Subject: Servo motor for our feed axes

Hello,

We build machine tools and need an AC servo motor for the horizontal feed axes: keyed shaft, no brake, 3,000 a year. It should be a middle-priced product. A stopped machine costs our customers more than the motor does, so the bearings should last 20,000 hours at full speed and load.

It must hold 23 N m at standstill for as long as we like, give 70 N m in short peaks and run at up to 3,500 rpm. The shaft end carries 730 N across its middle and 210 N along it. Torque ripple shows on the workpiece at slow feeds, so the motor must turn smoothly. There is no fan or coolant supply at the axis. The air reaches 40 °C and coolant splashes about: IP65.

The machine's side is fixed:
- flange 140 mm square, centring ring 95 j6 and 3 mm high, four M10 bolts on a 112 mm square put in from the motor's side; some machines use the four M8 holes of IEC 60072 FT115 instead
- shaft end 24 k6 x 45 mm, key DIN 6885 A 8 x 7 x 32, M8 centre hole
- power cable with a bayonet plug, leaving to the side; 12-pin M23 feedback cable at the rear

Our drive has a DC link of 540 to 700 V and gives 22 A continuously and 70 A in peaks. It supplies the feedback with 8 V, and expects sine and cosine with 512 periods a turn, plus the absolute angle within a turn and the motor's data over RS-485. It reads a winding thermistor and trips near 155 °C.

Behind the mounting face we have 430 mm, without the feedback plug, and 130 mm above the shaft's centre. The motor is hoisted in, so it needs lifting points, and should stay under 27 kg. Our fitters must be able to change the encoder without pulling the rotor.

Regards,
Purchasing, feed drives

**Design reasoning**

## Holding 23 N m with no fan

Standstill sets the size: full torque, no air movement, 40 °C around. The flange limits the stator to about 125 mm outside. With a 76 mm bore and a 199.5 mm stack, 23 N m asks for 23 / (2π × 0.038² × 0.1995) = 12.7 kPa of air-gap shear, a usual figure; natural cooling is to be tested.

| Choice | Taken | Alternative | Why it loses |
|---|---|---|---|
| Drive | direct | smaller motor with 3:1 gearing | 10,500 rpm, 700 Hz with eight poles, and backlash |
| Stack | 199.5 mm | 150 mm | shear 16.9 kPa; copper loss about 320 W instead of 220 |
| Stator's hold | bonded in hot | shrink fit | needs 0.16 mm at 20 °C to hold at 135 °C, plus the tolerances of a welded stack |
| Housing | extrusion | die casting | 308 mm at 1° of draft costs 5.4 mm a side |
| Rear bearing | steel sleeve | straight in aluminium | the ring slides, and would wear the soft bore |

## Turns for this drive

There are 24 slots and 12 coils of 11 turns, four 1.0 mm wires in hand. I estimate 1.28 N m/A cold and 1.15 with warm magnets: 23 / 1.15 = 20 A at standstill and 70 / 1.15 = 61 A at peak, about 62 with saturation. Back-EMF at 3,500 rpm is 270 V; the lowest link can give 540 / √2 = 382 V.

A phase has about 24.6 m of 3.14 mm² copper, 0.18 Ω hot, so 3 × 20² × 0.18 = 220 W must leave through the housing and flange. I expect about 108 °C in the winding and 94 °C on the housing; both need a test. At standstill one phase can carry √2 × 20 = 28 A and make 144 W; how hot it gets must be worked out. Eight poles at 3,500 rpm make 233 Hz, so the sheet is 0.35 mm. Eddy loss grows with thickness squared: 0.5 mm would double it.

## Ripple at slow feed

With 24 slots and eight poles, cogging repeats every 15°. The magnets sit in five rings, each turned 3° from the last, so most of the rings' cogging cancels. That needs only one plain magnet shape, 40 times.

At 3,500 rpm each 24.6 g magnet pulls outward with 0.0246 × 0.0348 × 366² = 115 N. Glue and a 0.4 mm glass band hold it (8 × 115 / (2π × 16) = 9 N/mm² in the band, which bears hundreds), leaving a 1.0 mm air gap. The core is one with the shaft. It lies 5 mm from the teeth, where ripple costs an estimated 10 W at most, so solid steel is acceptable.

## Aluminium around steel

A housing on a steel stack gains 0.0014 mm a kelvin on the diameter. The stack goes in with 0.2 mm of play, in heat-conducting epoxy that sets at 150 °C. On cooling, the housing shrinks onto the set film: 125 × 11.5 × 10⁻⁶ × 130 = 0.19 mm of grip at 20 °C and 0.06 at 110 °C. At 70 N m the film sees 70,000 / (2π × 62.5² × 199.5) = 0.014 N/mm² and bears over 1 when hot, so there is no pin.

The same growth opens the front bearing's seat by about 0.045 mm at 94 °C. A clamp plate therefore holds that bearing's outer ring axially. The rear bearing slides in its sleeve against a 100 N wave spring and takes up about 0.2 mm of unequal growth.

## Shaft loads

The bearings are 269.5 mm apart, and the load acts 44.5 mm ahead of the front one.

| Item | Needed | Given |
|---|---|---|
| Front 6206 | 730 × 314 / 269.5 = 850 N, plus 37 N of rotor; 310 N axial with the spring | equivalent load 1.1 kN against 19.5 kN: about 26,000 h |
| Rear 6205 | about 160 N | 0.32 kN against 14 kN: about 400,000 h |
| Shaft, 24 mm | 70 N m; 16.4 N m of bending at its root | 26 N/mm² shear, 29 through the keyway; 12 N/mm² bending; 104 in all with a notch factor of 2, of about 230 in fatigue |
| Key in shaft | 70 N m at 9.8 mm: 7.1 kN | 3.0 x 24 mm of flank: about 100 N/mm² of 300 at yield |

## Encoder in a hot end

The optical encoder sits on a 1:10 taper, drawn on by one M5 screw. A thin spring arm holds its body against turning but follows run-out. An M10 x 1 jack thread pushes the hub off. The board on its back holds the motor's data and the line drivers. All this sits under a cover with four screws.

## Keeping coolant out

A 28 x 40 x 7 lip seal closes the shaft. Six O-rings seal both shields, the cover, the connector's foot and the two receptacles; a flat gasket seals the connector lid. The lid's joint slants at 42°, which opens the box to fingers and a hex key.

## Pieces and processes

At 3,000 a year, die-casting tools pay for the shaped parts. Seats and joints are then machined with 0.5 mm of stock.

| Piece | Material | Process |
|---|---|---|
| Housing | aluminium 6063-T6 | extruded, bored, honed, milled |
| Front and rear shield, encoder cover | aluminium A380 | die cast, turned, drilled |
| Connector body, lid | aluminium A380 | die cast, milled |
| Shaft with core | steel C45 | turned, milled, hardened, ground |
| Bearing sleeve | steel C45 | turned |
| Balancing discs | brass C360 | turned |
| Laminations, 570 | M270-35A | stamped, welded in a stack |
| Slot liners, wedges | PPSU | extruded channels |
| Clamp plate | steel S355 | laser cut |
| Torque arm | spring steel 301 | laser cut |
| Lead bush | PPS-GF40 | moulded |
| Lid gasket | FKM | die cut |
| Feedback board | FR4 | etched, populated |
| Rating plate, badge | aluminium 5052, PET | cut |

Bearings, seals, magnets, encoder, receptacles, key, lifting eyes, warning sign and screws are bought.

## Leads, assembly and service

The phase leads rise through a bushed hole in the housing to the side receptacle. A 10 mm radius loop in each gives 2π × 10 = 63 mm of spare length, so the insert is loaded in front of its shell.

1. Stack, line, wind and varnish the stator; lower the warm housing over it and cure.
2. With both ends open, fit the connector, leads and earth.
3. Guide in the balanced rotor with its front shield; fit eight M6 screws.
4. Add the rear shield, encoder, board and cover.

The shaft seal comes out from the front. Notches let a lever lift the rear shield and the cover off their O-rings.

## Check against the brief

| Target | Verdict |
|---|---|
| 23 N m at standstill in 40 °C air | to be tested; estimated winding mean 108 °C |
| 70 N m peak, 3,500 rpm | shaft suffices; voltage under load to be worked out, torque at speed to be tested |
| 22 A / 70 A | 20 / 62 A by estimate; to be tested |
| Bearings 20,000 h at 730 N and 210 N | fatigue met, about 26,000 h; grease life to be tested |
| Smooth turning, IP65 | to be tested |
| Flange, shaft end, connectors, feedback signals | sizes met as drawn; 28 A at standstill in hot 30 A pins and the board's circuit to be worked out |
| Winding thermistor | laced to a rear coil head of phase U; V or W can be hotter, so each needs one |
| 430 mm behind the face | met, 386 over the receptacle |
| 130 mm above centre | met, 116.7 |
| Under 27 kg | met by estimate, about 24 |
| Lifting points | two eyes of 70 kg, but on one edge: it hangs rolled by 44°, so one eye's tapped seat must move to the other edge |
| Encoder change | met; the new one must be aligned electrically |
| Middle price | not costed |

Weak spots still open:
- At the 155 °C trip the encoder's room reaches an estimated 120 °C, and the board's parts are rated for 125; the room's heat is still to be measured, and may call for an earlier trip.
- The loosest bearing sleeve has almost no grip left at 135 °C; it needs retaining compound.
- M10 cap heads have 0.5 mm beside them in the corner channels, so standard washers don't fit; the bare heads' pressure on the casting must be worked out.
- The forward lifting eye stands 31 mm behind the flange and must come out before that corner's bolt is tightened, once the other three hold.

## A housing that can burn hands

At full standstill torque the housing reaches an estimated 94 °C, too hot to touch. A yellow hot-surface sign, a triangle of 40 mm a side, is therefore glued on top between the badge and the connector. The instructions, not written yet, must say to mount it out of casual reach and to let it cool before work.

design.py (build123d, millimetres) builds the pieces and their assembly, and ends with product, the parts list, where each made piece names the folder of its shop programs. Its other words: bodies: what moves as one, the first standing still; joins: how the copies of a body hold; joints: a tree, each at 0 in the pose drawn; cables: drawn only; order: each copy with the way it comes from, and how far; show: about six seconds of the product at work; stands: false if it is held, hung or bolted down; mounted: what a wall, door or bench holds; part_of: the larger machine; in_place: wound, tied or threaded where it sits; carries: the load of its use; yearly: how many are made in a year; spec: the ratings, loads, sizes and flows of such a product; drives: what moves each axis; tools: tool points with their payload; tolerances: datums, sizes and fits that matter, by piece. Part 1 of 2:

FILE: design.py
"""AC servo motor with a 140 mm flange: 23 N m, 3,500 rpm, keyed shaft, side outlet, no brake.

Pieces on the motor's axis have z along it, rearward, and y up. Names that end in _AT are distances behind the flange face.
"""
import math

from build123d import *


# Fits and castings
PLAY = 0.08  # off a spigot's diameter
BEARING_FIT = 0.01  # k5 journals
BALANCER_FIT = 0.09  # the brass discs slide on at 200 C, and still grip with the rotor at 155 C
SLEEVE_FIT = 0.09
SLEEVE_BAND, SLEEVE_SEAT_BAND = [0, 0.03], [-0.012, 0.018]  # in its J7 seat the sleeve still grips with the shield at 135 C
# The stator is bonded in with heat-conducting class H epoxy that sets at 150 C. The housing gains 0.0014 a kelvin on the stack, so it
# shrinks onto the set film: 0.19 of grip at 20 C, 0.06 at 110 C, and the film is never pulled. At 70 N m its shear is 0.014 N/mm2
STATOR_PLAY = 0.2
PUSH_FIT = 0.03  # the P9 keyway, and plugs, inserts and contacts in their seats
LEAD_IN = 0.5
STOCK = 0.5  # on machined faces of the die castings
DRAFT, CORE_DRAFT, CAST_R, FLOOR_R = 1.5, 3, 1, 0.6
CLEARANCE = {2.5: 2.9, 3: 3.4, 4: 4.5, 5: 5.5, 6: 6.6}
PITCH = {2.5: 0.45, 3: 0.5, 4: 0.7, 5: 0.8, 6: 1, 8: 1.25}
CORD, GLAND_DEPTH, GLAND_W = 2, 1.5, 3  # O-rings, fitted with grease, and their grooves
STRETCH = 0.025  # a spigot's O-ring is smaller than its groove, so that it hugs the floor and passes the bore's lead-in
PRY_W, PRY_REACH, PRY_H = 10, 3.5, 1.5  # two notches each, to lever the rear shield and the cover off their O-rings
GASKET_T, GASKET_GAP = 2, 1.6  # the flat gasket, free and squeezed

# Front shield: the mounting face
FRAME, FLANGE_T, FLANGE_CORNER = 140, 13, 13
MOUNT_PITCH, MOUNT_D = 112, 11
PILOT_D, PILOT_H, PILOT_BORE = 95, 3, 87  # face flange IEC 60072 FT115: centring ring 95 j6
FACE_CIRCLE, FACE_THREAD = 115, 12
DISC_D, DISC_AT = 85, 4
NOSE_D, NOSE_AT = 45, 2
BAY_IN, BAY_OUT, BAY_DEPTH = 48.5, 62.5, 9
RIB_W, EJECTOR_D, EJECTOR_R = 3.5, 7, 55.5
PAD_ROOT, PAD_TOP = 5, 19  # widths of the four diagonal pads
TIE_A, TIE_B = 42, 57.5  # places of the M6 screws
POCKET_R, POCKET_EDGE, POCKET_TIP, POCKET_TIP_R, POCKET_DEPTH = 6.4, 65.5, 27.5, 2, 7.5
# Behind the mounting face
WEB_T, INNER_RIB_W, INNER_RIB_AT = 4.5, 4, 18
SPIGOT_D, SPIGOT_L, SPIGOT_BORE, GLAND_FROM = 126, 8, 117, 2.5
SEAL_OD, SEAL_W, SEAL_AT, SEAL_STOP_D = 40, 7, 2.5, 39
RECESS_D, RECESS_AT, HUB_D, SEAL_BOSS_D = 54, 10.5, 69, 46
PIN_D, PIN_L = 3, 8  # cored leads of small holes
FACE_PIN_D, FACE_BOSS_D, FACE_BOSS_AT = 6, 13, 19.5  # cored leads of the M8 holes, and the bosses behind them
RELIEF_X, RELIEF_Y, RELIEF_L, RELIEF_W = 65.5, 17.5, 12, 3.5  # slots that core out the rim
CLAMP_R, CLAMP_BOSS_D, CLAMP_THREAD = 36.5, 9, 11
CLAMP_OD, CLAMP_T, CLAMP_NIP = 83, 3, 0.15  # the outer ring stands proud of the hub, so that the plate presses on it
DOWEL_D, DOWEL_L, DOWEL_R, DOWEL_ANGLE = 3, 10, 67, 225
DOWEL_SEAT_D, DOWEL_SLIP_D, DOWEL_DEPTH = DOWEL_D - 0.02, DOWEL_D + 0.1, DOWEL_L / 2 + 1

# Housing
HOUSING_END_AT = 321
HOUSING_L = HOUSING_END_AT - FLANGE_T
CHANNEL_R = 8.5  # room for the heads of the mounting bolts
GROOVES, GROOVE_W, GROOVE_DEPTH, FIN_R = (28.5, 36, 43), 3.5, 4, 0.8
RAW_BORE, TIE_THREAD = 123, 17  # the bore as extruded, and the depth of the M6 threads
STOP_D, STOP_L, RUN_OUT_D, RUN_OUT_L = 123.8, 3, 125.5, 3  # the land that the stator stops on, and the run-out of its honed seat
BOX_SINK, BOX_MARGIN, BOX_SEAT_R = 0.3, 1, 3.2  # the bare, milled seat of the connector body
EYE_X, EYE_SEAT_Y, EYE_SEAT_D, EYE_THREAD = 61.5, 47, 16, 12
EYES = ((-EYE_X, 51, 0), (EYE_X, 232, -30))  # side, distance, turn of the ring
EYE_OD, EYE_ID, EYE_H, EYE_COLLAR_D, EYE_COLLAR_H, EYE_SHANK = 27, 16, 31, 14, 3.5, 10
PLATE_W, PLATE_L, PLATE_T, PLATE_AT = 28, 52, 0.5, 60
BADGE_W, BADGE_L, BADGE_T, BADGE_AT, LABEL_R = 18, 25, 0.3, 121.5, 2
SIGN_SIDE, SIGN_T, SIGN_AT = 40, 0.3, 190  # the housing reaches about 94 C

# Stator: 24 slots, 12 coils of 11 turns, 1.28 N m/A, 270 V at 3,500 rpm
STACK_AT, SHEETS, SHEET_T = 50, 570, 0.35  # thin sheet for 233 Hz: about 110 W of iron loss at full speed
STACK_L = SHEETS * SHEET_T  # the stack is measured under pressure and made up to this length, within a sheet
STACK_END_AT = STACK_AT + STACK_L
STATOR_OD, STATOR_BORE, SLOTS, TOOTH_W = 125, 76, 24, 5.6
SLOT_IN, SLOT_OUT, SLOT_MOUTH, SLOT_R = 39.3, 53.5, 2.4, 1.5
SEAMS, SEAM_R = 6, 1.5  # grooves for the stack's weld seams
LINER_T, LINER_OVER, WEDGE_LAP = 0.5, 3, 3.5  # the wedge is a channel whose legs lap the liner
COIL_SPAN = 3 * 360 / SLOTS
INNER_HEAD_R, INNER_HEAD_W, INNER_HEAD_T, INNER_HEAD_OVER = 49.3, 9.5, 8, 22
OUTER_HEAD_R, OUTER_HEAD_W, OUTER_HEAD_T, OUTER_HEAD_OVER = 57.5, 12, 6, 11.5
SENSOR_D, SENSOR_L, SPLICE_D, SPLICE_L = 3, 12, 6, 14

# Rotor: 8 poles in five rings, skewed by one slot pitch in all
# The core is one with the shaft. Over the 5 from teeth to core the slots' ripple dies to 0.012 T: with the inverter's, under 10 W of eddy loss.
CORE_OD, CORE_PLAY = 66, 0.1  # off the core, for the magnets' glue
POLES, RINGS, MAGNET_T, MAGNET_ARC, BAND_T = 8, 5, 3.6, 38, 0.4
RING_PITCH, MAGNET_L = STACK_L / RINGS, 39.5  # glue fills the gaps between the rings
SKEW = 360 / SLOTS / RINGS
BALANCER_D, BALANCER_T, BALANCER_BORE = 72, 6, 40

# Shaft end: 24 k6 with a key DIN 6885 A 8 x 7 x 32 and a centre hole DIN 332 M8
END_D, END_L, END_THREAD = 24, 45, 19
KEY_W, KEY_H, KEY_L, KEY_DEPTH, KEY_AT = 8, 7, 32, 4, -25.5
SEAL_D = 28
ROTOR_ANGLE = 15
# Shaft and bearings
FRONT_BORE, FRONT_OD, FRONT_W, FRONT_AT = 30, 62, 16, 14  # 6206, the fixed bearing
REAR_BORE, REAR_OD, REAR_W, REAR_AT = 25, 52, 15, 284  # 6205, which slides
FRONT_END_AT = FRONT_AT + FRONT_W
HUB_END_AT = FRONT_END_AT - CLAMP_NIP
JOURNAL_AT, FRONT_SHOULDER_D, REAR_SHOULDER_D = 10, 37, 32
FRONT_CLIP = dict(groove=29.2, t=1.5, back=2.35, gap=5)  # SW 30 has no lugs: spread it is 34.7 across, and passes the stop of the seal
REAR_CLIP = dict(groove=23.9, t=1.2, lug=4.4, back=3, hole=2, gap=4.2)  # DIN 471 25 x 1.2
CLIP_PLAY, SEAT_OVER = 0.1, 2
NECK_D, NECK_AT = 18, 302.5
TAPER_D, TAPER_AT, TAPER_L, TAPER_THREAD = 14, 310, 12, 13  # 1:10
TAPER_TIP_D, SHAFT_END_AT = TAPER_D - TAPER_L / 10, TAPER_AT + TAPER_L
WAVE_OD, WAVE_ID, WAVE_T, WAVE_GAP = 51.6, 43.5, 0.6, 2.4  # 4.8 high when free: 100 N
WAVE_H = WAVE_GAP + 0.3  # its crests press on the sleeve's lip

# Rear shield
REAR_D, REAR_T, LUG_R = 136, 8, 5.5
REAR_FACE_AT = HOUSING_END_AT + REAR_T
# Its bearing and the encoder's well
SLEEVE_OD, SLEEVE_AT, SLEEVE_L, SLEEVE_LIP_D = 58, 282, 21.5, 42
REAR_HUB_D, FLOOR_T, FLOOR_HOLE_D = 66, 4, 20
FLOOR_AT = SLEEVE_AT + SLEEVE_L
WELL_D, WELL_OD, WELL_MOUTH_D, WELL_MOUTH_L = 79, 87, 82, 8
ARM_AT, ARM_T, ARM_POST_R, ARM_POST_D, ARM_THREAD = 312, 0.4, 35.5, 8, 6.5
ARM_L, ARM_W, ARM_ID, ARM_HOLE_R, ARM_EAR_D = 61, 45, 24, 22, 7
LEAF_W, POST_SLOT, PAD_SLOT = 1, (2, 36), (42, 4)  # the torque arm's four leaves, and the slots that free them
COVER_R, COVER_BOSS_D, COVER_BOSS_L, COVER_THREAD = 49, 9.5, 14, 8.5

# Encoder, board and cover
ENCODER_D, ENCODER_AT, ENCODER_L, ENCODER_HUB_D, ENCODER_HUB_L, ENCODER_SCREW_AT = 58, 314, 20, 20, 23, 327
JACK_THREAD, JACK_PITCH, JACK_L = 10, 1, 8
BOARD_D, BOARD_T, BOARD_POST_R, BOARD_POST_H, BOARD_HOLE_D, BOARD_SCREW_D = 57, 1.6, 24, 4, 10, 2.7
BOARD_AT = ENCODER_AT + ENCODER_L + BOARD_POST_H
PLUG_PITCH, SOCKET_L, SOCKET_H, PLUG_OUT = 2, 7.6, 4.8, 2
SOCKETS = {"Feedback": (8, (-16, -2), 0), "Scanner": (6, (0, 27), 0)}  # ways, middle of the mouth, turn
COVER_OD, COVER_H, COVER_WALL, COVER_FLANGE_D, COVER_FLANGE_T, COVER_EAR_R = 82, 39, 3, 92, 4, 5.5
COVER_SPIGOT_L, COVER_SPIGOT_BORE, COVER_BOSS_OD, COVER_END_T = 7.5, 74, 28, 7
FEEDBACK_THREAD, FEEDBACK_D, FEEDBACK_L, FEEDBACK_FLANGE_D = 20, 23, 18, 27  # M23 receptacle on an M20 x 1.5 thread
FEEDBACK_PINS, FEEDBACK_PIN_R, FEEDBACK_TAIL = 12, 5.5, 11
RECEPTACLE_PITCH, RECEPTACLE_SCREW_L, RECEPTACLE_FLANGE_T, RECEPTACLE_CORD, SHELL_KEY = 1.5, 7, 3, 1.5, 2

# Connector housing: x to the right, z up from its foot
BOX_AT, BOX_L, BOX_W, BOX_H, BOX_NOSE = 279.5, 38, 36, 47, 34.5
BARREL_D, BARREL_Z, BARREL_END = 34, 29, 49.5
JOINT_Z, JOINT_SLOPE = 19, 42
LID_LOW, LID_HIGH, LID_T, LID_W, LID_DRAFT, LID_R = 19.5, 40.5, 4.5, 29, 5, 2
LID_SIDE, LID_CHAMFER = 16, 8
LID_SCREW_U, LID_SCREW_Y, SCALLOP_R = -5, 15, 3.1
POWER_D, POWER_L = 33, 11
BAYONET_W, BAYONET_DEPTH, BAYONET_Z, BAYONET_ARC, BAYONET_ANGLE = 3, 1.5, 5.5, 70, -10
# Inside it
BOX_FLOOR, ROOM_W, ROOM_LEFT, ROOM_RIGHT, ROOM_NOSE = 3.5, 22.2, 16.3, 11.2, 25.5
LID_WALL, LID_THREAD = 2.5, 7
WINDOW = (-34.5, 15, 20, 2)  # the opening of lid and gasket: upper end, lower end, width, corner radius
GASKET, GASKET_PLAY = (-37.7, 18.2, 29, 3), 0.2  # its outside; the lid's rim round it stops on the body, metal on metal
FOOT_PITCH, LEAD_HOLE_D = 16, 12
FOOT_RING, FOOT_CORD, FOOT_GLAND_W, FOOT_GLAND_DEPTH = 29, 1.5, 2, 1.15
BUSH_BORE, BUSH_L, BUSH_FLANGE_D, BUSH_FLANGE_T = 10, 11, 14, 1.2
EARTH_X, EARTH_Z, EARTH_BOSS_D, EARTH_SEAT_D = -11.3, 5, 8, 9
LUG_D, LUG_T, LUG_REACH, LUG_BARREL_D, LUG_BORE, LUG_H = 8, 1.6, 6, 4.2, 2.6, 9
WASHER_OD, WASHER_W, WASHER_T = 7.6, 1.5, 0.9  # DIN 127 B 4
POWER_THREAD, POWER_THREAD_L, POWER_BORE_L, THROAT_D = 28, 9.5, 13, 22
INSERT_FACE, INSERT_BACK, INSERT_TAIL_D, INSERT_PLAY = 2.5, 17, 20.5, 0.1
LATCH_W, LATCH_T, LATCH_BARB, LATCH_GAP, LATCH_NOSE = 4, 1, 0.5, 0.7, 2.5
# pin, crimp barrel, chamber in the insert, tip beyond the shell's seat: the earth pin is the longest, so that it makes first and breaks last
POWER_CONTACT, EARTH_CONTACT, SIGNAL_CONTACT = (2, 3.2, 3.4, 8.5), (2, 3.2, 3.4, 10.5), (1, 1.6, 1.8, 8)
CRIMP_FROM, CRIMP_TO = -2, -12  # the barrels end 5 deep in their chambers
# angles on the pin circle, round the earth pin: 5 of air between the phases, 6.5 from a phase to a signal pin
POWER_PIN_R, PHASE_ANGLES, SIGNAL_ANGLES = 7, {"U": 150, "V": 90, "W": 30}, {"T1": 220, "T2": 320, "B1": 253, "B2": 287}

BOTTOM = (Align.CENTER, Align.CENTER, Align.MIN)
TOP = (Align.CENTER, Align.CENTER, Align.MAX)
MERIDIAN = Plane(origin=(0, 0, 0), x_dir=(4, 1, 0), z_dir=(1, -4, 0))  # through the axis, between the ribs
JOINT = Plane(origin=(0, 0, JOINT_Z)).rotated((0, JOINT_SLOPE, 0))  # the slanted face that the lid lies on
BARREL = Plane(origin=(-BARREL_END, 0, BARREL_Z), x_dir=(0, -1, 0), z_dir=(-1, 0, 0))  # the barrel's mouth
TIES = [(i * a, j * b) for a, b in ((TIE_A, TIE_B), (TIE_B, TIE_A)) for i in (1, -1) for j in (1, -1)]
REAR_TIES = TIES[4:]


def polar(radius, angle):
    return radius * math.cos(math.radians(angle)), radius * math.sin(math.radians(angle))


FRONT_DOWEL, REAR_DOWEL = polar(DOWEL_R, DOWEL_ANGLE), (-TIE_A, -TIE_B)
POWER_PINS, SIGNAL_PINS = ({name: polar(POWER_PIN_R, angle) for name, angle in angles.items()} for angles in (PHASE_ANGLES, SIGNAL_ANGLES))


def circle_of(radius, count, start=0):
    return [polar(radius, start + k * 360 / count) for k in range(count)]


def square_of(pitch):
    return [(i * pitch / 2, j * pitch / 2) for i, j in ((1, 1), (-1, 1), (-1, -1), (1, -1))]


def lean(height, angle=DRAFT):
    return height * math.tan(math.radians(angle))


def outline(corners, plane=MERIDIAN):
    """A closed section through corners (u, v) or (u, v, fillet radius); on the meridian they are (radius, z), to be revolved."""
    with BuildSketch(plane) as section:
        with BuildLine():
            FilletPolyline(*[corner[:2] for corner in corners], radius=[sum(corner[2:]) for corner in corners], close=True)
        make_face()
    return section.sketch


def drafted(sketch, start, end, angle, tip_radius=0):
    """Prisms on a sketch in XY from z = start to z = end, narrowing by the draft angle on the way."""
    base, prisms = Plane(origin=(0, 0, start), z_dir=(0, 0, end - start)), []
    for face in sketch.faces():
        with BuildPart() as prism:
            extrude(face.moved(Pos(Z=start)), amount=abs(end - start), dir=base.z_dir)
            draft(prism.faces().filter_by(Plane.XY, reverse=True), base, angle)
            if tip_radius:
                fillet(prism.faces().sort_by(Axis(base.origin, base.z_dir))[-1].edges(), tip_radius)
        prisms.append(prism.part)
    return prisms


def discs(places, d):
    with BuildSketch() as sketch:
        with Locations(places):
            Circle(d / 2)
    return sketch.sketch


def ribs(inner_d, outer_d):
    """Eight radial ribs that run into the walls at both ends."""
    with BuildSketch() as sketch:
        with PolarLocations((inner_d + outer_d) / 4, 8):
            Rectangle((outer_d - inner_d) / 2 + 3, INNER_RIB_W)
    return sketch.sketch


def ring(bore, outside, length, chamfers=0.0):
    """Section of a plain ring from z = 0, with its four edges broken."""
    a, b, c = bore / 2, outside / 2, chamfers
    if not c:
        return outline([(a, 0), (b, 0), (b, length), (a, length)])
    return outline([(a + c, 0), (b - c, 0), (b, c), (b, length - c), (b - c, length), (a + c, length), (a, length - c), (a, c)])


def drilled(d, depth):
    """Section of a hole that goes down from z = 0 and ends in the drill's point."""
    return [(d / 2, -depth), (0, -depth - 0.3 * d), (0, 0)]


def drill_depth(d, thread):
    return thread + 2 * PITCH[d]


def tapped_hole(d, thread):
    """A blind tapped hole that goes down from z = 0."""
    core = d - PITCH[d]
    with BuildPart() as hole:
        revolve(outline([(d / 2, 0), (d / 2, -thread), (core / 2, -thread), *drilled(core, drill_depth(d, thread))]), Axis.Z)
    return hole.part


def dowel_hole(d):
    with BuildPart() as hole:
        revolve(outline([(d / 2, 0), *drilled(d, DOWEL_DEPTH)]), Axis.Z)
    return hole.part


def spigot_profile(d, length, start, way):
    """Outside of a spigot from its tip to its root at z = start, with a lead-in and an O-ring groove."""
    r, low = (d - PLAY) / 2, d / 2 - GLAND_DEPTH
    near = GLAND_FROM if length >= SPIGOT_L else GLAND_FROM - LEAD_IN
    steps = [(r - LEAD_IN, length), (r, length - LEAD_IN), (r, near + GLAND_W), (low, near + GLAND_W), (low, near), (r, near), (r, 0)]
    return [(radius, start + way * z) for radius, z in steps]


# ---------------------------------------------------------------- front shield

def bay_sketch():
    """The eight pockets between the centring ring and the rim."""
    with BuildSketch() as bays:
        Circle(BAY_OUT)
        Circle(BAY_IN, mode=Mode.SUBTRACT)
        with PolarLocations(EJECTOR_R, 4):
            Rectangle(2 * (BAY_OUT - BAY_IN), RIB_W, mode=Mode.SUBTRACT)
            Circle(EJECTOR_D / 2, mode=Mode.SUBTRACT)
        pad = outline([(BAY_IN - 1, -PAD_ROOT / 2 + 0.5), (BAY_OUT, -PAD_TOP / 2 - 0.5), (BAY_OUT + 1, 0), (BAY_OUT, PAD_TOP / 2 + 0.5), (BAY_IN - 1, PAD_ROOT / 2 - 0.5)], Plane.XY)
        with PolarLocations(0, 4, 45):
            add(pad, mode=Mode.SUBTRACT)
        fillet(bays.vertices(), CAST_R)
    return bays.sketch


def pocket_sketch():
    """The eight three-cornered pockets that sink the screw heads."""
    tip, seat = Vector(POCKET_TIP, POCKET_EDGE - POCKET_TIP_R), Vector(TIE_A, TIE_B)
    slope = math.atan2(tip.Y - seat.Y, seat.X - tip.X) + math.asin((POCKET_R - POCKET_TIP_R) / (seat - tip).length)
    side, left = TIE_A + POCKET_R, POCKET_TIP - POCKET_TIP_R / math.tan(slope / 2)
    one = outline([(left, POCKET_EDGE, POCKET_TIP_R), (side, POCKET_EDGE - (side - left) * math.tan(slope), POCKET_R), (side, POCKET_EDGE, POCKET_TIP_R)], Plane.XY)
    with BuildSketch() as pockets:
        with PolarLocations(0, 4):
            add(one)
        mirror(about=Plane.YZ)
    return pockets.sketch


def relief_sketch(margin=0):
    with BuildSketch() as reliefs:
        with PolarLocations(0, 4):
            with Locations((RELIEF_X, RELIEF_Y), (RELIEF_X, -RELIEF_Y)):
                SlotOverall(RELIEF_L + margin, RELIEF_W + margin, 90)
    return reliefs.sketch


FACE_HOLES = circle_of(FACE_CIRCLE / 2, 4, 45)


def face_boss_sketch():
    """The bosses behind the M8 holes, which run into the spigot's wall."""
    with BuildSketch() as bosses:
        add(discs(FACE_HOLES, FACE_BOSS_D))
        Circle((SPIGOT_D + SPIGOT_BORE) / 4, mode=Mode.INTERSECT)
    return bosses.sketch


def front_shield_casting():
    back, hub_end, web = FLANGE_T + STOCK, HUB_END_AT + STOCK, DISC_AT + WEB_T
    seat, wall, spigot_end = FRONT_OD / 2 - STOCK, PILOT_D / 2 - 3, back + SPIGOT_L
    with BuildSketch() as flange:
        Rectangle(FRAME, FRAME)
        chamfer(flange.vertices(), FLANGE_CORNER)
        fillet(flange.vertices(), 2 * CAST_R)
    with BuildPart() as casting:
        add(drafted(flange.sketch, back, -STOCK, DRAFT))
        Cylinder(PILOT_D / 2, 2 * back + 1, mode=Mode.SUBTRACT)
        # centring ring, centre disc and bearing hub
        revolve(outline([
            (SEAL_OD / 2 - STOCK, NOSE_AT - STOCK), (NOSE_D / 2, NOSE_AT - STOCK), (NOSE_D / 2 + 2, DISC_AT, 2 * CAST_R), (DISC_D / 2, DISC_AT, CAST_R),
            (PILOT_BORE / 2, -PILOT_H - STOCK), (PILOT_D / 2 + STOCK, -PILOT_H - STOCK), (PILOT_D / 2 + STOCK + lean(PILOT_H, CORE_DRAFT), -STOCK),
            (PILOT_D / 2 + STOCK + lean(PILOT_H, CORE_DRAFT), back), (wall, back, CAST_R), (wall - lean(back - web, 2 * CORE_DRAFT), web, CAST_R),
            (HUB_D / 2 + lean(hub_end - web), web, CAST_R), (HUB_D / 2, hub_end), (seat, hub_end), (seat - lean(FRONT_W), FRONT_AT + STOCK),
            (RECESS_D / 2, FRONT_AT + STOCK), (RECESS_D / 2 - lean(FRONT_AT + STOCK - web, CORE_DRAFT), web, CAST_R), (SEAL_BOSS_D / 2 + STOCK, web, CAST_R), (SEAL_BOSS_D / 2, RECESS_AT),
            (SEAL_OD / 2 - STOCK - lean(RECESS_AT - NOSE_AT, CORE_DRAFT), RECESS_AT)]), Axis.Z)
        # spigot for the housing
        revolve(outline([(SPIGOT_BORE / 2 - lean(SPIGOT_L, CORE_DRAFT), back), (SPIGOT_D / 2 + STOCK + lean(SPIGOT_L), back),
                         (SPIGOT_D / 2 + STOCK, spigot_end), (SPIGOT_BORE / 2, spigot_end)]), Axis.Z)
        add(drafted(ribs(HUB_D, SPIGOT_BORE), web, INNER_RIB_AT, CORE_DRAFT))
        add(drafted(discs(circle_of(CLAMP_R, 4), CLAMP_BOSS_D), web - 1, hub_end, 2))
        add(drafted(face_boss_sketch(), back, FACE_BOSS_AT, CORE_DRAFT))
        for sketch, depth in ((bay_sketch(), BAY_DEPTH), (pocket_sketch(), POCKET_DEPTH)):
            add(drafted(sketch, -STOCK, depth, CORE_DRAFT, FLOOR_R), mode=Mode.SUBTRACT)
        add(drafted(discs(FACE_HOLES, FACE_PIN_D), -STOCK, FACE_THREAD, DRAFT, FLOOR_R), mode=Mode.SUBTRACT)
        add(drafted(discs(square_of(MOUNT_PITCH), MOUNT_D - STOCK), -STOCK, back, DRAFT), mode=Mode.SUBTRACT)
        add(drafted(discs(circle_of(CLAMP_R, 4), PIN_D), DISC_AT, DISC_AT + PIN_L, DRAFT), mode=Mode.SUBTRACT)
        add(drafted(discs(circle_of(CLAMP_R, 4), PIN_D), hub_end, hub_end - PIN_L, DRAFT), mode=Mode.SUBTRACT)
        add(drafted(discs(circle_of(DOWEL_R, 4, DOWEL_ANGLE), PIN_D), back, FLANGE_T - DOWEL_DEPTH, DRAFT), mode=Mode.SUBTRACT)
        add(drafted(relief_sketch(), back, back - PIN_L, CORE_DRAFT, FLOOR_R), mode=Mode.SUBTRACT)
    return casting.part


FRONT_BORE_PROFILE = [(FRONT_OD / 2 + LEAD_IN, HUB_END_AT), (FRONT_OD / 2, HUB_END_AT - LEAD_IN), (FRONT_OD / 2, FRONT_AT), (RECESS_D / 2 - 1, FRONT_AT)]
SEAL_BORE_PROFILE = [(SEAL_OD / 2 + 1, NOSE_AT), (SEAL_OD / 2, NOSE_AT + 1), (SEAL_OD / 2, SEAL_AT + SEAL_W), (SEAL_STOP_D / 2, SEAL_AT + SEAL_W), (SEAL_STOP_D / 2, RECESS_AT + 1)]
PILOT_PROFILE = [(PILOT_D / 2 - LEAD_IN, -PILOT_H), (PILOT_D / 2, LEAD_IN - PILOT_H), (PILOT_D / 2, 0)]


def make_front_shield():
    casting, clamp_hole, face_hole, dowel = front_shield_casting(), tapped_hole(4, CLAMP_THREAD), tapped_hole(8, FACE_THREAD), dowel_hole(DOWEL_SLIP_D)
    with BuildPart() as shield:
        add(casting)
        # turned from the front: flange face, centring ring and seal bore
        revolve(outline([(FRAME, 0), (FRAME, -2 * PILOT_H), (0, -2 * PILOT_H), (0, RECESS_AT + 1), *SEAL_BORE_PROFILE[::-1], (DISC_D / 2 - 5, NOSE_AT),
                         (DISC_D / 2 - 5, -PILOT_H), *PILOT_PROFILE]), Axis.Z, mode=Mode.SUBTRACT)
        # turned from behind: joint face, spigot, hub face and bearing seat
        revolve(outline([(FRAME, FLANGE_T), (FRAME, HUB_END_AT + 1), (RECESS_D / 2 - 1, HUB_END_AT + 1), *FRONT_BORE_PROFILE[::-1], (PILOT_D / 2, HUB_END_AT),
                         (PILOT_D / 2, FLANGE_T + SPIGOT_L), *spigot_profile(SPIGOT_D, SPIGOT_L, FLANGE_T, 1)]), Axis.Z, mode=Mode.SUBTRACT)
        with Locations(Plane.XY.offset(FLANGE_T)):
            with Locations(square_of(MOUNT_PITCH)):
                Hole(MOUNT_D / 2, FLANGE_T)
            with Locations(TIES):
                Hole(CLEARANCE[6] / 2, FLANGE_T)
            with Locations(FRONT_DOWEL):
                add(dowel, mode=Mode.SUBTRACT)
        with Locations(Plane.XY.offset(HUB_END_AT)):
            with PolarLocations(CLAMP_R, 4):
                add(clamp_hole, mode=Mode.SUBTRACT)
        with Locations([Location((x, y, 0), (180, 0, 0)) for x, y in FACE_HOLES]):
            add(face_hole, mode=Mode.SUBTRACT)
    return shield.part


def make_clamp_plate():
    """Holds the front bearing's outer ring against its shoulder"""
    with BuildPart() as plate:
        with BuildSketch():
            Circle(CLAMP_OD / 2)
            Circle(RECESS_D / 2, mode=Mode.SUBTRACT)
            with PolarLocations(CLAMP_R, 4):
                Circle(CLEARANCE[4] / 2, mode=Mode.SUBTRACT)
        extrude(amount=CLAMP_T)
    return plate.part


# ---------------------------------------------------------------- housing

def housing_corners():
    """Outside of the extrusion: grooved sides and corner channels."""
    half, edge = FRAME / 2, MOUNT_PITCH / 2 - CHANNEL_R
    side = [(edge, edge, CHANNEL_R), (edge, half, FIN_R)]
    for middle in (*GROOVES[::-1], *(-g for g in GROOVES)):
        a, b, floor = middle + GROOVE_W / 2, middle - GROOVE_W / 2, half - GROOVE_DEPTH
        side += [(a, half, FIN_R), (a, floor, 2 * FIN_R), (b, floor, 2 * FIN_R), (b, half, FIN_R)]
    side.append((-edge, half, FIN_R))
    return [(x * c - y * s, x * s + y * c, r) for c, s in ((1, 0), (0, 1), (-1, 0), (0, -1)) for x, y, r in side]


def eye_seat(x, z):
    return Plane(origin=(x, EYE_SEAT_Y, z), x_dir=(-1, 0, 0), z_dir=(0, 1, 0))


SEAT_D = STATOR_OD + STATOR_PLAY
STOP_Z, SEAT_END_Z = STACK_AT - FLANGE_T, STACK_END_AT - FLANGE_T + 1
FRONT_MOUTH_PROFILE = [(SPIGOT_D / 2 + LEAD_IN, 0), (SPIGOT_D / 2, 3 * LEAD_IN), (SPIGOT_D / 2, STOP_Z - STOP_L), (STOP_D / 2, STOP_Z - STOP_L), (STOP_D / 2, STOP_Z)]
REAR_MOUTH_PROFILE = [(SPIGOT_D / 2 + LEAD_IN, HOUSING_L), (SPIGOT_D / 2, HOUSING_L - 3 * LEAD_IN), (SPIGOT_D / 2, SEAT_END_Z + 2), (SEAT_D / 2, SEAT_END_Z)]
BOX_SEAT = Plane(origin=(0, FRAME / 2 - BOX_SINK, BOX_AT - FLANGE_T), x_dir=(-1, 0, 0), z_dir=(0, 1, 0))
BOX_SEAT_SIZE = (BOX_L + 2 * BOX_MARGIN, BOX_W + 2 * BOX_MARGIN)


def make_housing():
    profile, dowel = outline(housing_corners(), Plane.XY), dowel_hole(DOWEL_SEAT_D)
    tie_hole, eye_hole = tapped_hole(6, TIE_THREAD), tapped_hole(6, EYE_THREAD)
    with BuildPart() as housing:
        with BuildSketch():
            add(profile)
            Circle(RAW_BORE / 2, mode=Mode.SUBTRACT)
        extrude(amount=HOUSING_L)
        revolve(outline([(0, 0), *FRONT_MOUTH_PROFILE, (SEAT_D / 2, STOP_Z), *REAR_MOUTH_PROFILE[::-1], (0, HOUSING_L)]), Axis.Z, mode=Mode.SUBTRACT)
        revolve(ring(RAW_BORE, RUN_OUT_D, RUN_OUT_L).moved(Pos(Z=STOP_Z)), Axis.Z, mode=Mode.SUBTRACT)
        for end, turn, ties, pin in ((0, 180, TIES, FRONT_DOWEL), (HOUSING_L, 0, REAR_TIES, REAR_DOWEL)):
            with Locations([Location((x, y, end), (turn, 0, 0)) for x, y in ties]):
                add(tie_hole, mode=Mode.SUBTRACT)
            with Locations(Location((*pin, end), (turn, 0, 0))):
                add(dowel, mode=Mode.SUBTRACT)
        with BuildSketch(BOX_SEAT):
            RectangleRounded(*BOX_SEAT_SIZE, BOX_SEAT_R)
        extrude(amount=BOX_SINK, mode=Mode.SUBTRACT)
        wall = (FRAME - RAW_BORE) / 2 + 1
        with Locations(BOX_SEAT):
            Hole(LEAD_HOLE_D / 2, wall)
            with Locations(square_of(FOOT_PITCH)):
                Hole(3 / 2, wall)
            with Locations((EARTH_X, 0)):
                Hole(4 / 2, wall)
        with Locations([eye_seat(x, z - FLANGE_T) for x, z, _ in EYES]):
            Cylinder(EYE_SEAT_D / 2, EYE_SEAT_D, align=BOTTOM, mode=Mode.SUBTRACT)
            add(eye_hole, mode=Mode.SUBTRACT)
    return housing.part


def make_label(width, length, thickness):
    with BuildPart() as label:
        with BuildSketch():
            RectangleRounded(width, length, LABEL_R)
        extrude(amount=thickness)
    return label.part


def make_rating_plate():
    return make_label(PLATE_W, PLATE_L, PLATE_T)


def make_badge():
    return make_label(BADGE_W, BADGE_L, BADGE_T)


# ---------------------------------------------------------------- stator

SLOT_LEAN = 180 / SLOTS  # of a slot's flank, since the teeth are parallel
WEDGE_IN, WIRE_IN = SLOT_IN + LINER_T, SLOT_IN + 2 * LINER_T
CREASE_R = LINER_T + 0.2


def slot_half(x, inset=0.0):
    """Half a slot's width at the distance x from the axis."""
    return lean(x, SLOT_LEAN) - (TOOTH_W / 2 + inset) / math.cos(math.radians(SLOT_LEAN))


def slot_corners(start, inset=0.0):
    end, radius = SLOT_OUT - inset, SLOT_R - inset
    return [(start, -slot_half(start, inset)), (end, -slot_half(end, inset), radius), (end, slot_half(end, inset), radius), (start, slot_half(start, inset))]


def slot_outline():
    """Corners of one slot with its mouth, which runs out into the bore."""
    mouth, inside = SLOT_MOUTH / 2, STATOR_BORE / 2 - 1
    return [(inside, -mouth), (SLOT_IN, -mouth), *slot_corners(SLOT_IN), (SLOT_IN, mouth), (inside, mouth)]


def make_stator_lamination():
    slot = outline(slot_outline(), Plane.XY)
    with BuildPart() as lamination:
        with BuildSketch():
            Circle(STATOR_OD / 2)
            Circle(STATOR_BORE / 2, mode=Mode.SUBTRACT)
            with PolarLocations(0, SLOTS, SLOT_LEAN):
                add(slot, mode=Mode.SUBTRACT)
            with PolarLocations(STATOR_OD / 2, SEAMS):
                Circle(SEAM_R, mode=Mode.SUBTRACT)
        extrude(amount=SHEET_T)
    return lamination.part


LINER_L = STACK_L + 2 * LINER_OVER


def liner_face(inset=0.0):
    """The liner runs under the tooth tips as far as the slot's mouth."""
    start = SLOT_IN + inset
    low, *bottom, high = slot_corners(start, inset)
    return [(start, -SLOT_MOUTH / 2), (*low, CREASE_R - inset), *bottom, (*high, CREASE_R - inset), (start, SLOT_MOUTH / 2)]


def wedge_face(inset=0.0):
    """The wedge closes the slot from inside the liner: 4 of creepage from the wires to the iron."""
    start, tip, radius = WEDGE_IN + inset, WEDGE_IN + WEDGE_LAP, CREASE_R - inset
    root, end = slot_half(start, LINER_T + inset), slot_half(tip, LINER_T + inset)
    return [(tip, -end), (start, -root, radius), (start, root, radius), (tip, end)]


def make_channel(face):
    with BuildPart() as channel:
        extrude(outline(face() + face(LINER_T)[::-1], Plane.XY), amount=LINER_L, dir=(0, 0, 1))
    return channel.part


def make_slot_liner():
    return make_channel(liner_face)


def make_slot_wedge():
    return make_channel(wedge_face)


def conductor(z):
    """The bundle of wires in the slot, half a coil span from the coil's middle; it narrows between the wedge's legs."""
    _, *bottom, _ = slot_corners(WIRE_IN, LINER_T)
    half = slot_half(WIRE_IN, 2.5 * LINER_T)
    return outline([(WIRE_IN, -half, 0.5), *bottom, (WIRE_IN, half, 0.5)], Plane.XY.offset(z).rotated((0, 0, COIL_SPAN / 2)))


def bundle(plane, radial, across):
    return outline([(i * radial / 2, j * across / 2, 2.5) for i, j in ((-1, -1), (1, -1), (1, 1), (-1, 1))], plane)


def make_coil(head, start):
    """A coil about z = 0: a quarter of it, from the middle of the slot to the middle of the head, mirrored twice."""
    out = STACK_L / 2 + LINER_OVER + 0.5
    with BuildPart() as coil:
        extrude(conductor(0), amount=out, dir=(0, 0, 1))
        loft([conductor(out), start], ruled=True)
        add(head)
        mirror(about=Plane.XZ)
        mirror(about=Plane.XY)
    return coil.part


def make_inner_coil():
    """Its heads stand beyond those of the outer coils."""
    bend, top = INNER_HEAD_T / 2 + 1, STACK_L / 2 + INNER_HEAD_OVER
    arc = COIL_SPAN / 2 - math.degrees(math.atan(bend / INNER_HEAD_R))
    start = bundle(Plane(origin=(INNER_HEAD_R, bend, top - 2 * bend)), INNER_HEAD_W, INNER_HEAD_T).moved(Rot(Z=arc))
    crown = bundle(Plane(origin=(INNER_HEAD_R, 0, top), x_dir=(1, 0, 0), z_dir=(0, 1, 0)), INNER_HEAD_W, INNER_HEAD_T)
    with BuildPart() as head:
        extrude(start, amount=bend, dir=(0, 0, 1))
        revolve(start.moved(Pos(Z=bend)), Axis((0, 0, top - bend), (*polar(1, arc), 0)), 90)
        revolve(crown, Axis.Z, arc)
    return make_coil(head.part, start)


def make_outer_coil():
    """Its heads are bent out over the yoke."""
    rise, bend, top = OUTER_HEAD_W / 2 + 1, OUTER_HEAD_T / 2 + 1, STACK_L / 2 + OUTER_HEAD_OVER
    knee = math.sqrt((OUTER_HEAD_R - bend) ** 2 - bend**2)
    sweep_back = math.degrees(math.atan(bend / knee))
    turn = Rot(Z=COIL_SPAN / 2)
    start = bundle(Plane(origin=(knee - rise, 0, top - rise)), OUTER_HEAD_W, OUTER_HEAD_T).moved(turn)
    outward = bundle(Plane(origin=(knee, 0, top), x_dir=(0, 0, 1), z_dir=(1, 0, 0)), OUTER_HEAD_W, OUTER_HEAD_T).moved(turn)
    crown = bundle(Plane(origin=(OUTER_HEAD_R, 0, top), x_dir=(0, 0, 1), z_dir=(0, 1, 0)), OUTER_HEAD_W, OUTER_HEAD_T)
    with BuildPart() as head:
        revolve(start, Axis((*polar(knee, COIL_SPAN / 2), top - rise), (*polar(1, COIL_SPAN / 2 + 90), 0)), 90)
        revolve(outward, Axis((*polar(OUTER_HEAD_R - bend, COIL_SPAN / 2 - sweep_back), 0), (0, 0, -1)), 90 + sweep_back)
        revolve(crown, Axis.Z, COIL_SPAN / 2 - sweep_back)
    return make_coil(head.part, start)


def make_capsule(d, length):
    """A sleeved thermistor or crimp splice, about its middle."""
    with BuildPart() as capsule:
        Cylinder(d / 2, length)
        fillet(capsule.edges().filter_by(GeomType.CIRCLE), d / 5)
    return capsule.part


# ---------------------------------------------------------------- rotor

# diameter and the place where it ends, from the drive end: each disc has a short seat of its own, and stops on the core
SHAFT_STEPS = [(END_D + BEARING_FIT, 0), (SEAL_D, JOURNAL_AT), (FRONT_BORE + BEARING_FIT, FRONT_END_AT), (FRONT_SHOULDER_D, STACK_AT - BALANCER_T - SEAT_OVER),
               (BALANCER_BORE + BALANCER_FIT, STACK_AT), (CORE_OD - CORE_PLAY, STACK_END_AT), (BALANCER_BORE + BALANCER_FIT, STACK_END_AT + BALANCER_T + SEAT_OVER),
               (REAR_SHOULDER_D, REAR_AT), (REAR_BORE + BEARING_FIT, NECK_AT), (NECK_D, TAPER_AT)]
# diameter, start and end
CLIP_GROOVES = [(FRONT_CLIP["groove"], FRONT_AT - FRONT_CLIP["t"] - CLIP_PLAY, FRONT_AT),
                (REAR_CLIP["groove"], REAR_AT + REAR_W, REAR_AT + REAR_W + REAR_CLIP["t"] + CLIP_PLAY)]
END_CHAMFER = 1
CENTRE_MOUTH = 1.25  # times the thread's diameter


def shaft_profile():
    """The shaft's outside, with a lead-in at each step."""
    r = SHAFT_STEPS[0][0] / 2
    corners = [(r - END_CHAMFER, -END_L), (r, END_CHAMFER - END_L)]
    for (d, z), (following, _) in zip(SHAFT_STEPS, SHAFT_STEPS[1:] + [(TAPER_D, 0)]):
        a, b = d / 2, following / 2
        if b < a:
            corners += [(a, z - LEAD_IN), (a - LEAD_IN, z), (b, z)]
        elif b - a < 3 * LEAD_IN:
            corners += [(a, z), (b, z + LEAD_IN)]
        else:
            corners += [(a, z), (b - LEAD_IN, z), (b, z + LEAD_IN)]
    return corners + [(TAPER_TIP_D / 2, SHAFT_END_AT)]


def make_shaft():
    front_hole, rear_hole = tapped_hole(8, END_THREAD), tapped_hole(5, TAPER_THREAD)
    with BuildPart() as shaft:
        revolve(outline([(0, -END_L), *shaft_profile(), (0, SHAFT_END_AT)]), Axis.Z)
        for d, start, end in CLIP_GROOVES:
            revolve(ring(d, FRONT_SHOULDER_D, end - start).moved(Pos(Z=start)), Axis.Z, mode=Mode.SUBTRACT)
        for hole, d, place in ((front_hole, 8, Location((0, 0, -END_L), (180, 0, 0))), (rear_hole, 5, Pos(Z=SHAFT_END_AT))):
            with Locations(place):
                add(hole, mode=Mode.SUBTRACT)
                Cone(d / 4, CENTRE_MOUTH * d / 2, (CENTRE_MOUTH * d / 2 - d / 4) * math.sqrt(3), align=TOP, mode=Mode.SUBTRACT)  # 60 degree centre
        with BuildSketch(Plane.ZX.offset(END_D / 2 - KEY_DEPTH)):
            with Locations((KEY_AT, 0)):
                SlotOverall(KEY_L, KEY_W - PUSH_FIT)
        extrude(amount=KEY_H, mode=Mode.SUBTRACT)
    return shaft.part


def make_balancing_disc():
    with BuildPart() as disc:
        revolve(ring(BALANCER_BORE, BALANCER_D, BALANCER_T, LEAD_IN), Axis.Z)
    return disc.part


def make_magnet():
    with BuildPart() as magnet:
        with BuildSketch(Plane.XZ.rotated((0, 0, -MAGNET_ARC / 2))):
            with Locations((CORE_OD / 2, 0)):
                Rectangle(MAGNET_T, MAGNET_L, align=Align.MIN)
        revolve(axis=Axis.Z, revolution_arc=MAGNET_ARC)
    return magnet.part


def make_rotor_band():
    with BuildPart() as band:
        revolve(ring(CORE_OD + 2 * MAGNET_T, CORE_OD + 2 * (MAGNET_T + BAND_T), STACK_L), Axis.Z)
    return band.part


# ---------------------------------------------------------------- rear end: z = 0 on the housing's end face

HUB_Z, FLOOR_Z, ARM_Z = SLEEVE_AT - HOUSING_END_AT, FLOOR_AT - HOUSING_END_AT, ARM_AT - HOUSING_END_AT
SLEEVE_SEAT_PROFILE = [(SLEEVE_OD / 2 + LEAD_IN, HUB_Z), (SLEEVE_OD / 2, HUB_Z + LEAD_IN), (SLEEVE_OD / 2, FLOOR_Z), (FLOOR_HOLE_D / 2, FLOOR_Z), (FLOOR_HOLE_D / 2, FLOOR_Z + FLOOR_T + 1)]
WELL_MOUTH_PROFILE = [(WELL_MOUTH_D / 2 + LEAD_IN, REAR_T), (WELL_MOUTH_D / 2, REAR_T - 3 * LEAD_IN), (WELL_MOUTH_D / 2, REAR_T - WELL_MOUTH_L), (WELL_D / 2 - 1, REAR_T - WELL_MOUTH_L)]


def eared(d, places, radius):
    """A round flange with ears for screws blended into it."""
    with BuildSketch() as sketch:
        Circle(d / 2)
        with Locations(places):
            Circle(radius)
        fillet([v for v in sketch.vertices() if abs(math.hypot(v.X, v.Y) - d / 2) < 1e-3 and abs(v.Y) > 1], 3 * CAST_R)
    return sketch.sketch


def pry_notches(d):
    """Two notches in the joint face of a cast flange of that diameter, at its top and bottom."""
    with BuildSketch() as notches:
        with Locations((0, d / 2), (0, -d / 2)):
            RectangleRounded(PRY_W, 2 * PRY_REACH, CAST_R)
    return drafted(notches.sketch, -STOCK, PRY_H, CORE_DRAFT)


def rear_shield_casting():
    back, plate, floor = REAR_T + STOCK, REAR_T - WEB_T, FLOOR_Z + FLOOR_T
    hub_end, seat, spigot_end = HUB_Z - STOCK, SLEEVE_OD / 2 - STOCK, -SPIGOT_L - STOCK
    half, root = COVER_BOSS_D / 2, WELL_OD / 2 - 2
    boss = outline([(root, -half), (COVER_R + half, -half, half - 0.5), (COVER_R + half, half, half - 0.5), (root, half)], Plane.XY)
    with BuildSketch() as bosses:
        with PolarLocations(0, 4, 45):
            add(boss)
    with BuildPart() as casting:
        add(drafted(eared(REAR_D, [*REAR_TIES, REAR_DOWEL], LUG_R), -STOCK, back, DRAFT))
        Cylinder(SPIGOT_D / 2, 2 * back + 1, mode=Mode.SUBTRACT)
        # spigot, back plate, encoder well and bearing hub
        revolve(outline([
            (SPIGOT_D / 2 + STOCK + lean(SPIGOT_L), back), (SPIGOT_D / 2 + STOCK + lean(SPIGOT_L), -STOCK), (SPIGOT_D / 2 + STOCK, spigot_end), (SPIGOT_BORE / 2, spigot_end),
            (SPIGOT_BORE / 2 - lean(plate - spigot_end, CORE_DRAFT), plate, 2 * CAST_R), (WELL_OD / 2 + lean(plate - FLOOR_Z, CORE_DRAFT), plate, 2 * CAST_R),
            (WELL_OD / 2, FLOOR_Z - STOCK, 3 * CAST_R), (REAR_HUB_D / 2 + lean(SLEEVE_L), FLOOR_Z - STOCK, CAST_R), (REAR_HUB_D / 2, hub_end), (seat, hub_end),
            (seat - lean(SLEEVE_L), FLOOR_Z - STOCK, CAST_R), (FLOOR_HOLE_D / 2 - STOCK, FLOOR_Z - STOCK), (FLOOR_HOLE_D / 2 - STOCK - lean(FLOOR_T, CORE_DRAFT), floor),
            (WELL_D / 2, floor, CAST_R), (WELL_D / 2 + lean(back - floor), back)]), Axis.Z)
        add(drafted(ribs(WELL_OD, SPIGOT_BORE), plate, REAR_T - COVER_BOSS_L + 1, CORE_DRAFT))
        add(drafted(bosses.sketch, plate, REAR_T - COVER_BOSS_L, CORE_DRAFT))
        add(drafted(discs(circle_of(COVER_R, 4, 45), PIN_D), back, back - PIN_L, DRAFT), mode=Mode.SUBTRACT)
        add(drafted(discs(circle_of(ARM_POST_R + 1, 2), ARM_POST_D + 1), floor - 1, ARM_Z, CORE_DRAFT))
        add(pry_notches(REAR_D), mode=Mode.SUBTRACT)
    return casting.part


def make_rear_shield():
    casting, cover_hole, arm_hole = rear_shield_casting(), tapped_hole(4, COVER_THREAD), tapped_hole(3, ARM_THREAD)
    with BuildPart() as shield:
        add(casting)
        # turned from the front: joint face, spigot, hub face and sleeve seat
        revolve(outline([(FRAME, 0), (FRAME, HUB_Z - 1), (0, HUB_Z - 1), (0, FLOOR_Z + FLOOR_T + 1), *SLEEVE_SEAT_PROFILE[::-1], (WELL_OD / 2 + 5, HUB_Z),
                         (WELL_OD / 2 + 5, -SPIGOT_L), *spigot_profile(SPIGOT_D, SPIGOT_L, 0, -1)]), Axis.Z, mode=Mode.SUBTRACT)
        # turned from behind: back face and the seat of the cover
        revolve(outline([(FRAME, REAR_T), *WELL_MOUTH_PROFILE, (WELL_D / 2 - 1, REAR_T + 1), (FRAME, REAR_T + 1)]), Axis.Z, mode=Mode.SUBTRACT)
        with Locations(Plane.XY.offset(REAR_T)):
            with Locations(REAR_TIES):
                Hole(CLEARANCE[6] / 2, REAR_T)
            with Locations(REAR_DOWEL):
                Hole(DOWEL_SLIP_D / 2, REAR_T)
            with PolarLocations(COVER_R, 4, 45):
                add(cover_hole, mode=Mode.SUBTRACT)
        with Locations([(x, y, ARM_Z) for x, y in ARM_POSTS]):
            add(arm_hole, mode=Mode.SUBTRACT)
    return shield.part


SLEEVE_DEPTH = REAR_AT + REAR_W + WAVE_GAP - SLEEVE_AT
SLEEVE_FIT_D, SLEEVE_BORE, SLEEVE_LEAD_IN = SLEEVE_OD + SLEEVE_FIT, REAR_OD + 0.05, 1  # the bore closes by 0.03 as the sleeve is pressed in
SLEEVE_BORE_PROFILE = [(SLEEVE_BORE / 2 + LEAD_IN, 0), (SLEEVE_BORE / 2, SLEEVE_LEAD_IN), (SLEEVE_BORE / 2, SLEEVE_DEPTH), (SLEEVE_LIP_D / 2, SLEEVE_DEPTH), (SLEEVE_LIP_D / 2, SLEEVE_L)]


def make_bearing_sleeve():
    """The steel seat that the rear bearing slides in, with a lip for the wave spring"""
    r = SLEEVE_FIT_D / 2
    with BuildPart() as sleeve:
        revolve(outline([*SLEEVE_BORE_PROFILE, (r - SLEEVE_LEAD_IN, SLEEVE_L), (r, SLEEVE_L - SLEEVE_LEAD_IN), (r, 0)]), Axis.Z)
    return sleeve.part


ARM_POSTS, ARM_PADS = circle_of(ARM_POST_R, 2), circle_of(ARM_HOLE_R, 2, 90)


def make_torque_arm():
    """A stiff middle between two pairs of tangential leaves. Those at the posts yield along x and those at the encoder along y,
    so that it follows the shaft's run-out and growth and holds only the angle"""
    with BuildPart() as arm:
        with BuildSketch() as flat:
            RectangleRounded(ARM_L, ARM_W, 2 * LEAF_W)
            with GridLocations(ARM_L - 2 * LEAF_W - POST_SLOT[0], 0, 2, 1):
                RectangleRounded(*POST_SLOT, 0.8, mode=Mode.SUBTRACT)
            with GridLocations(0, ARM_W - 2 * LEAF_W - PAD_SLOT[1], 1, 2):
                RectangleRounded(*PAD_SLOT, 0.8, mode=Mode.SUBTRACT)
            smooth = flat.vertices()
            with PolarLocations((ARM_L - LEAF_W) / 2, 2):
                Rectangle(ARM_POST_R - (ARM_L - LEAF_W) / 2, ARM_EAR_D, align=(Align.MIN, Align.CENTER))
            with Locations(ARM_POSTS + ARM_PADS):
                Circle(ARM_EAR_D / 2)
            fillet([v for v in flat.vertices() if abs(v.X) < ARM_POST_R and min(abs(v.X), abs(v.Y)) > 1 and all(v.distance_to(old) > 1e-3 for old in smooth)], 0.8)
            Circle(ARM_ID / 2, mode=Mode.SUBTRACT)
            with Locations(ARM_POSTS + ARM_PADS):
                Circle(CLEARANCE[3] / 2, mode=Mode.SUBTRACT)
        extrude(amount=ARM_T)
    return arm.part

def cover_casting():
    """z = 0 on the rear shield's back face"""
    inside, spigot_end = COVER_H - COVER_WALL, -COVER_SPIGOT_L - STOCK
    bore, boss = COVER_SPIGOT_BORE / 2, COVER_H - COVER_END_T
    with BuildPart() as casting:
        add(drafted(eared(COVER_FLANGE_D, circle_of(COVER_R, 4, 45), COVER_EAR_R), -STOCK, COVER_FLANGE_T, CORE_DRAFT))
        Cylinder(COVER_OD / 2 - 1, COVER_H, mode=Mode.SUBTRACT)
        revolve(outline([
            (bore, spigot_end), (WELL_MOUTH_D / 2 + STOCK, spigot_end), (WELL_MOUTH_D / 2 + STOCK + lean(COVER_SPIGOT_L), -STOCK), (COVER_OD / 2 + 2, -STOCK),
            (COVER_OD / 2 + 2, COVER_FLANGE_T), (COVER_OD / 2, COVER_FLANGE_T, CAST_R), (COVER_OD / 2 - lean(COVER_H, 2 * DRAFT), COVER_H + STOCK, 5 * CAST_R),
            (FEEDBACK_THREAD / 2 - 2, COVER_H + STOCK), (FEEDBACK_THREAD / 2 - 2 + lean(COVER_END_T, CORE_DRAFT), boss), (COVER_BOSS_OD / 2, boss, CAST_R),
            (COVER_BOSS_OD / 2 + 1, inside, CAST_R), (bore - lean(inside - spigot_end), inside, 2 * CAST_R)]), Axis.Z)
        add(pry_notches(COVER_FLANGE_D), mode=Mode.SUBTRACT)
    return casting.part


def make_encoder_cover():
    casting = cover_casting()
    with BuildPart() as cover:
        add(casting)
        revolve(outline([(FRAME, 0), (FRAME, -2 * COVER_SPIGOT_L), (0, -2 * COVER_SPIGOT_L), (0, -COVER_SPIGOT_L),
                         *spigot_profile(WELL_MOUTH_D, COVER_SPIGOT_L, 0, -1)]), Axis.Z, mode=Mode.SUBTRACT)
        with Locations((0, 0, COVER_H)):
            Cylinder(COVER_OD / 2, 2 * STOCK, align=BOTTOM, mode=Mode.SUBTRACT)
            Hole(FEEDBACK_THREAD / 2, COVER_END_T + 1)
        with PolarLocations(COVER_R, 4, 45):
            Hole(CLEARANCE[4] / 2, COVER_FLANGE_T + 1)
    return cover.part


BOARD_POSTS = circle_of(BOARD_POST_R, 3, -90)


def make_feedback_board():
    """Controller, data memory, regulator and line drivers on the encoder's back, all of the 125 C grade"""
    with BuildPart() as board:
        with BuildSketch():
            Circle(BOARD_D / 2)
            Circle(BOARD_HOLE_D / 2, mode=Mode.SUBTRACT)
            with Locations(BOARD_POSTS):
                Circle(BOARD_SCREW_D / 2, mode=Mode.SUBTRACT)
        extrude(amount=BOARD_T)
    return board.part


# ---------------------------------------------------------------- connector housing

def joint_height(x):
    return JOINT_Z - lean(x, JOINT_SLOPE)


def box_core():
    """The room inside the connector body, drawn out upward"""
    height = 2 * BOX_H
    with BuildSketch() as boss:
        with Locations((EARTH_X - EARTH_BOSS_D / 2, 0)):
            SlotCenterToCenter(EARTH_BOSS_D, EARTH_BOSS_D)
    with BuildPart() as core:
        for left, floor in ((ROOM_LEFT, BOX_FLOOR), (ROOM_NOSE, BARREL_Z)):
            half = ROOM_W / 2 + lean(floor - BOX_FLOOR, 1) - (floor > BOX_FLOOR) * STOCK
            plan = [(-left, -half, 2), (ROOM_RIGHT, -half, 2), (ROOM_RIGHT, half, 2), (-left, half, 2)]
            add(drafted(outline(plan, Plane.XY), floor, height, -1))
        add(drafted(boss.sketch, BOX_FLOOR, EARTH_Z + STOCK, CORE_DRAFT), mode=Mode.SUBTRACT)
    return core.part


def barrel_core():
    """The cored bore of the barrel"""
    mouth, length = (POWER_THREAD - RECEPTACLE_PITCH) / 2 - STOCK, BARREL_END - ROOM_LEFT + 2
    section = outline([(0, STOCK), (mouth, STOCK), (mouth - lean(POWER_BORE_L), STOCK - POWER_BORE_L), (THROAT_D / 2, STOCK - POWER_BORE_L),
                       (THROAT_D / 2 - lean(length - POWER_BORE_L), -length), (0, -length)])
    with BuildPart() as core:
        revolve(section.moved(BARREL.location), Axis(BARREL.origin, BARREL.z_dir))
    return core.part


def connector_body_casting():
    half, extra = BOX_L / 2, STOCK / math.cos(math.radians(JOINT_SLOPE)) + STOCK
    crest = (JOINT_Z + extra - BOX_H) / lean(1, JOINT_SLOPE)
    side = outline([(-half, -2 * STOCK), (half, -2 * STOCK), (half, joint_height(half) + extra), (crest, BOX_H), (-BOX_NOSE, BOX_H, CAST_R), (-BOX_NOSE, BARREL_Z), (-half, BARREL_Z)], Plane.XY)
    rooms = box_core(), barrel_core()
    with BuildPart() as casting:
        with Locations(Plane.XZ):
            add(drafted(side, 0, BOX_W / 2, 1) + drafted(side, 0, -BOX_W / 2, 1))
        with BuildSketch(BARREL.offset(STOCK)):
            Circle(BARREL_D / 2)
        extrude(amount=-(BARREL_END + STOCK - half + 1))
        add(rooms, mode=Mode.SUBTRACT)
    return casting.part


def make_connector_body():
    casting, lid_hole = connector_body_casting(), tapped_hole(3, LID_THREAD)
    with BuildPart() as body:
        add(casting)
        split(bisect_by=Plane.XY, keep=Keep.TOP)
        split(bisect_by=JOINT, keep=Keep.BOTTOM)
        split(bisect_by=BARREL, keep=Keep.BOTTOM)
        with Locations(BARREL):
            Hole((POWER_THREAD - RECEPTACLE_PITCH) / 2, POWER_BORE_L)
            Hole(POWER_THREAD / 2, POWER_THREAD_L)
        with Locations(JOINT):
            with Locations(LID_SCREWS):
                add(lid_hole, mode=Mode.SUBTRACT)
        Hole(LEAD_HOLE_D / 2, BOX_FLOOR + 1)
        with Locations(square_of(FOOT_PITCH)):
            Hole(CLEARANCE[3] / 2, BOX_FLOOR + 1)
        with Locations((EARTH_X, 0, EARTH_Z)):
            Cylinder(EARTH_SEAT_D / 2, 2 * STOCK, align=BOTTOM, mode=Mode.SUBTRACT)  # the lug's bare seat
            Hole(CLEARANCE[4] / 2, EARTH_Z + 1)
        revolve(ring(FOOT_RING, FOOT_RING + 2 * FOOT_GLAND_W, FOOT_GLAND_DEPTH), Axis.Z, mode=Mode.SUBTRACT)
    return body.part


LID_SCREWS = [(LID_SCREW_U, LID_SCREW_Y), (LID_SCREW_U, -LID_SCREW_Y)]


def roof(inset):
    """The lid's side view in its own frame: level with the body on top, upright at the side, the corner between them cut."""
    top, side, cut = BOX_H - inset, LID_SIDE - inset, LID_CHAMFER - 0.6 * inset
    start, end = (JOINT.to_local_coords(Vector(x, 0, z)) for x, z in ((side - cut, top), (side, top - cut)))
    slope = lean(1, JOINT_SLOPE)
    return outline([(start.X - start.Z / slope, 0), (end.X + end.Z * slope, 0), (end.X, end.Z, 2 * LID_R), (start.X, start.Z, 2 * LID_R)], Plane.XZ)


def lid_corners(high, low, width, radius, margin=0):
    half = width / 2 + margin
    return [(u, v, radius + margin) for u, v in ((high - margin, -half), (low + margin, -half), (low + margin, half), (high - margin, half))]


def lid_plan(*sizes):
    return outline(lid_corners(*sizes), Plane.XY)


def is_sharp(part, edge):
    first, second = (face.normal_at(edge @ 0.5) for face in part.faces() if any(edge.is_same(other) for other in face.edges()))
    return first.get_angle(second) > 5


def hood(inset, plan, angle, radius):
    """The lid's dome, or the room in it: the side view cut to a drafted plan, its edges rounded."""
    side = roof(inset)
    with BuildPart() as dome:
        extrude(side, amount=BOX_W, both=True)
        add(drafted(plan, 0, BOX_W, angle), mode=Mode.INTERSECT)
        fillet([edge for edge in dome.edges() if edge.center().Z > 0.1 and is_sharp(dome.part, edge)], radius)
    return dome.part


def lid_room():
    """The room under the dome, and the gasket's recess as it is cast"""
    dome = hood(LID_WALL, lid_plan(*WINDOW), DRAFT, CAST_R)
    with BuildPart() as room:
        add(dome)
        add(drafted(lid_plan(*GASKET, GASKET_PLAY - STOCK), -STOCK, GASKET_GAP - STOCK, CORE_DRAFT))
    return room.part
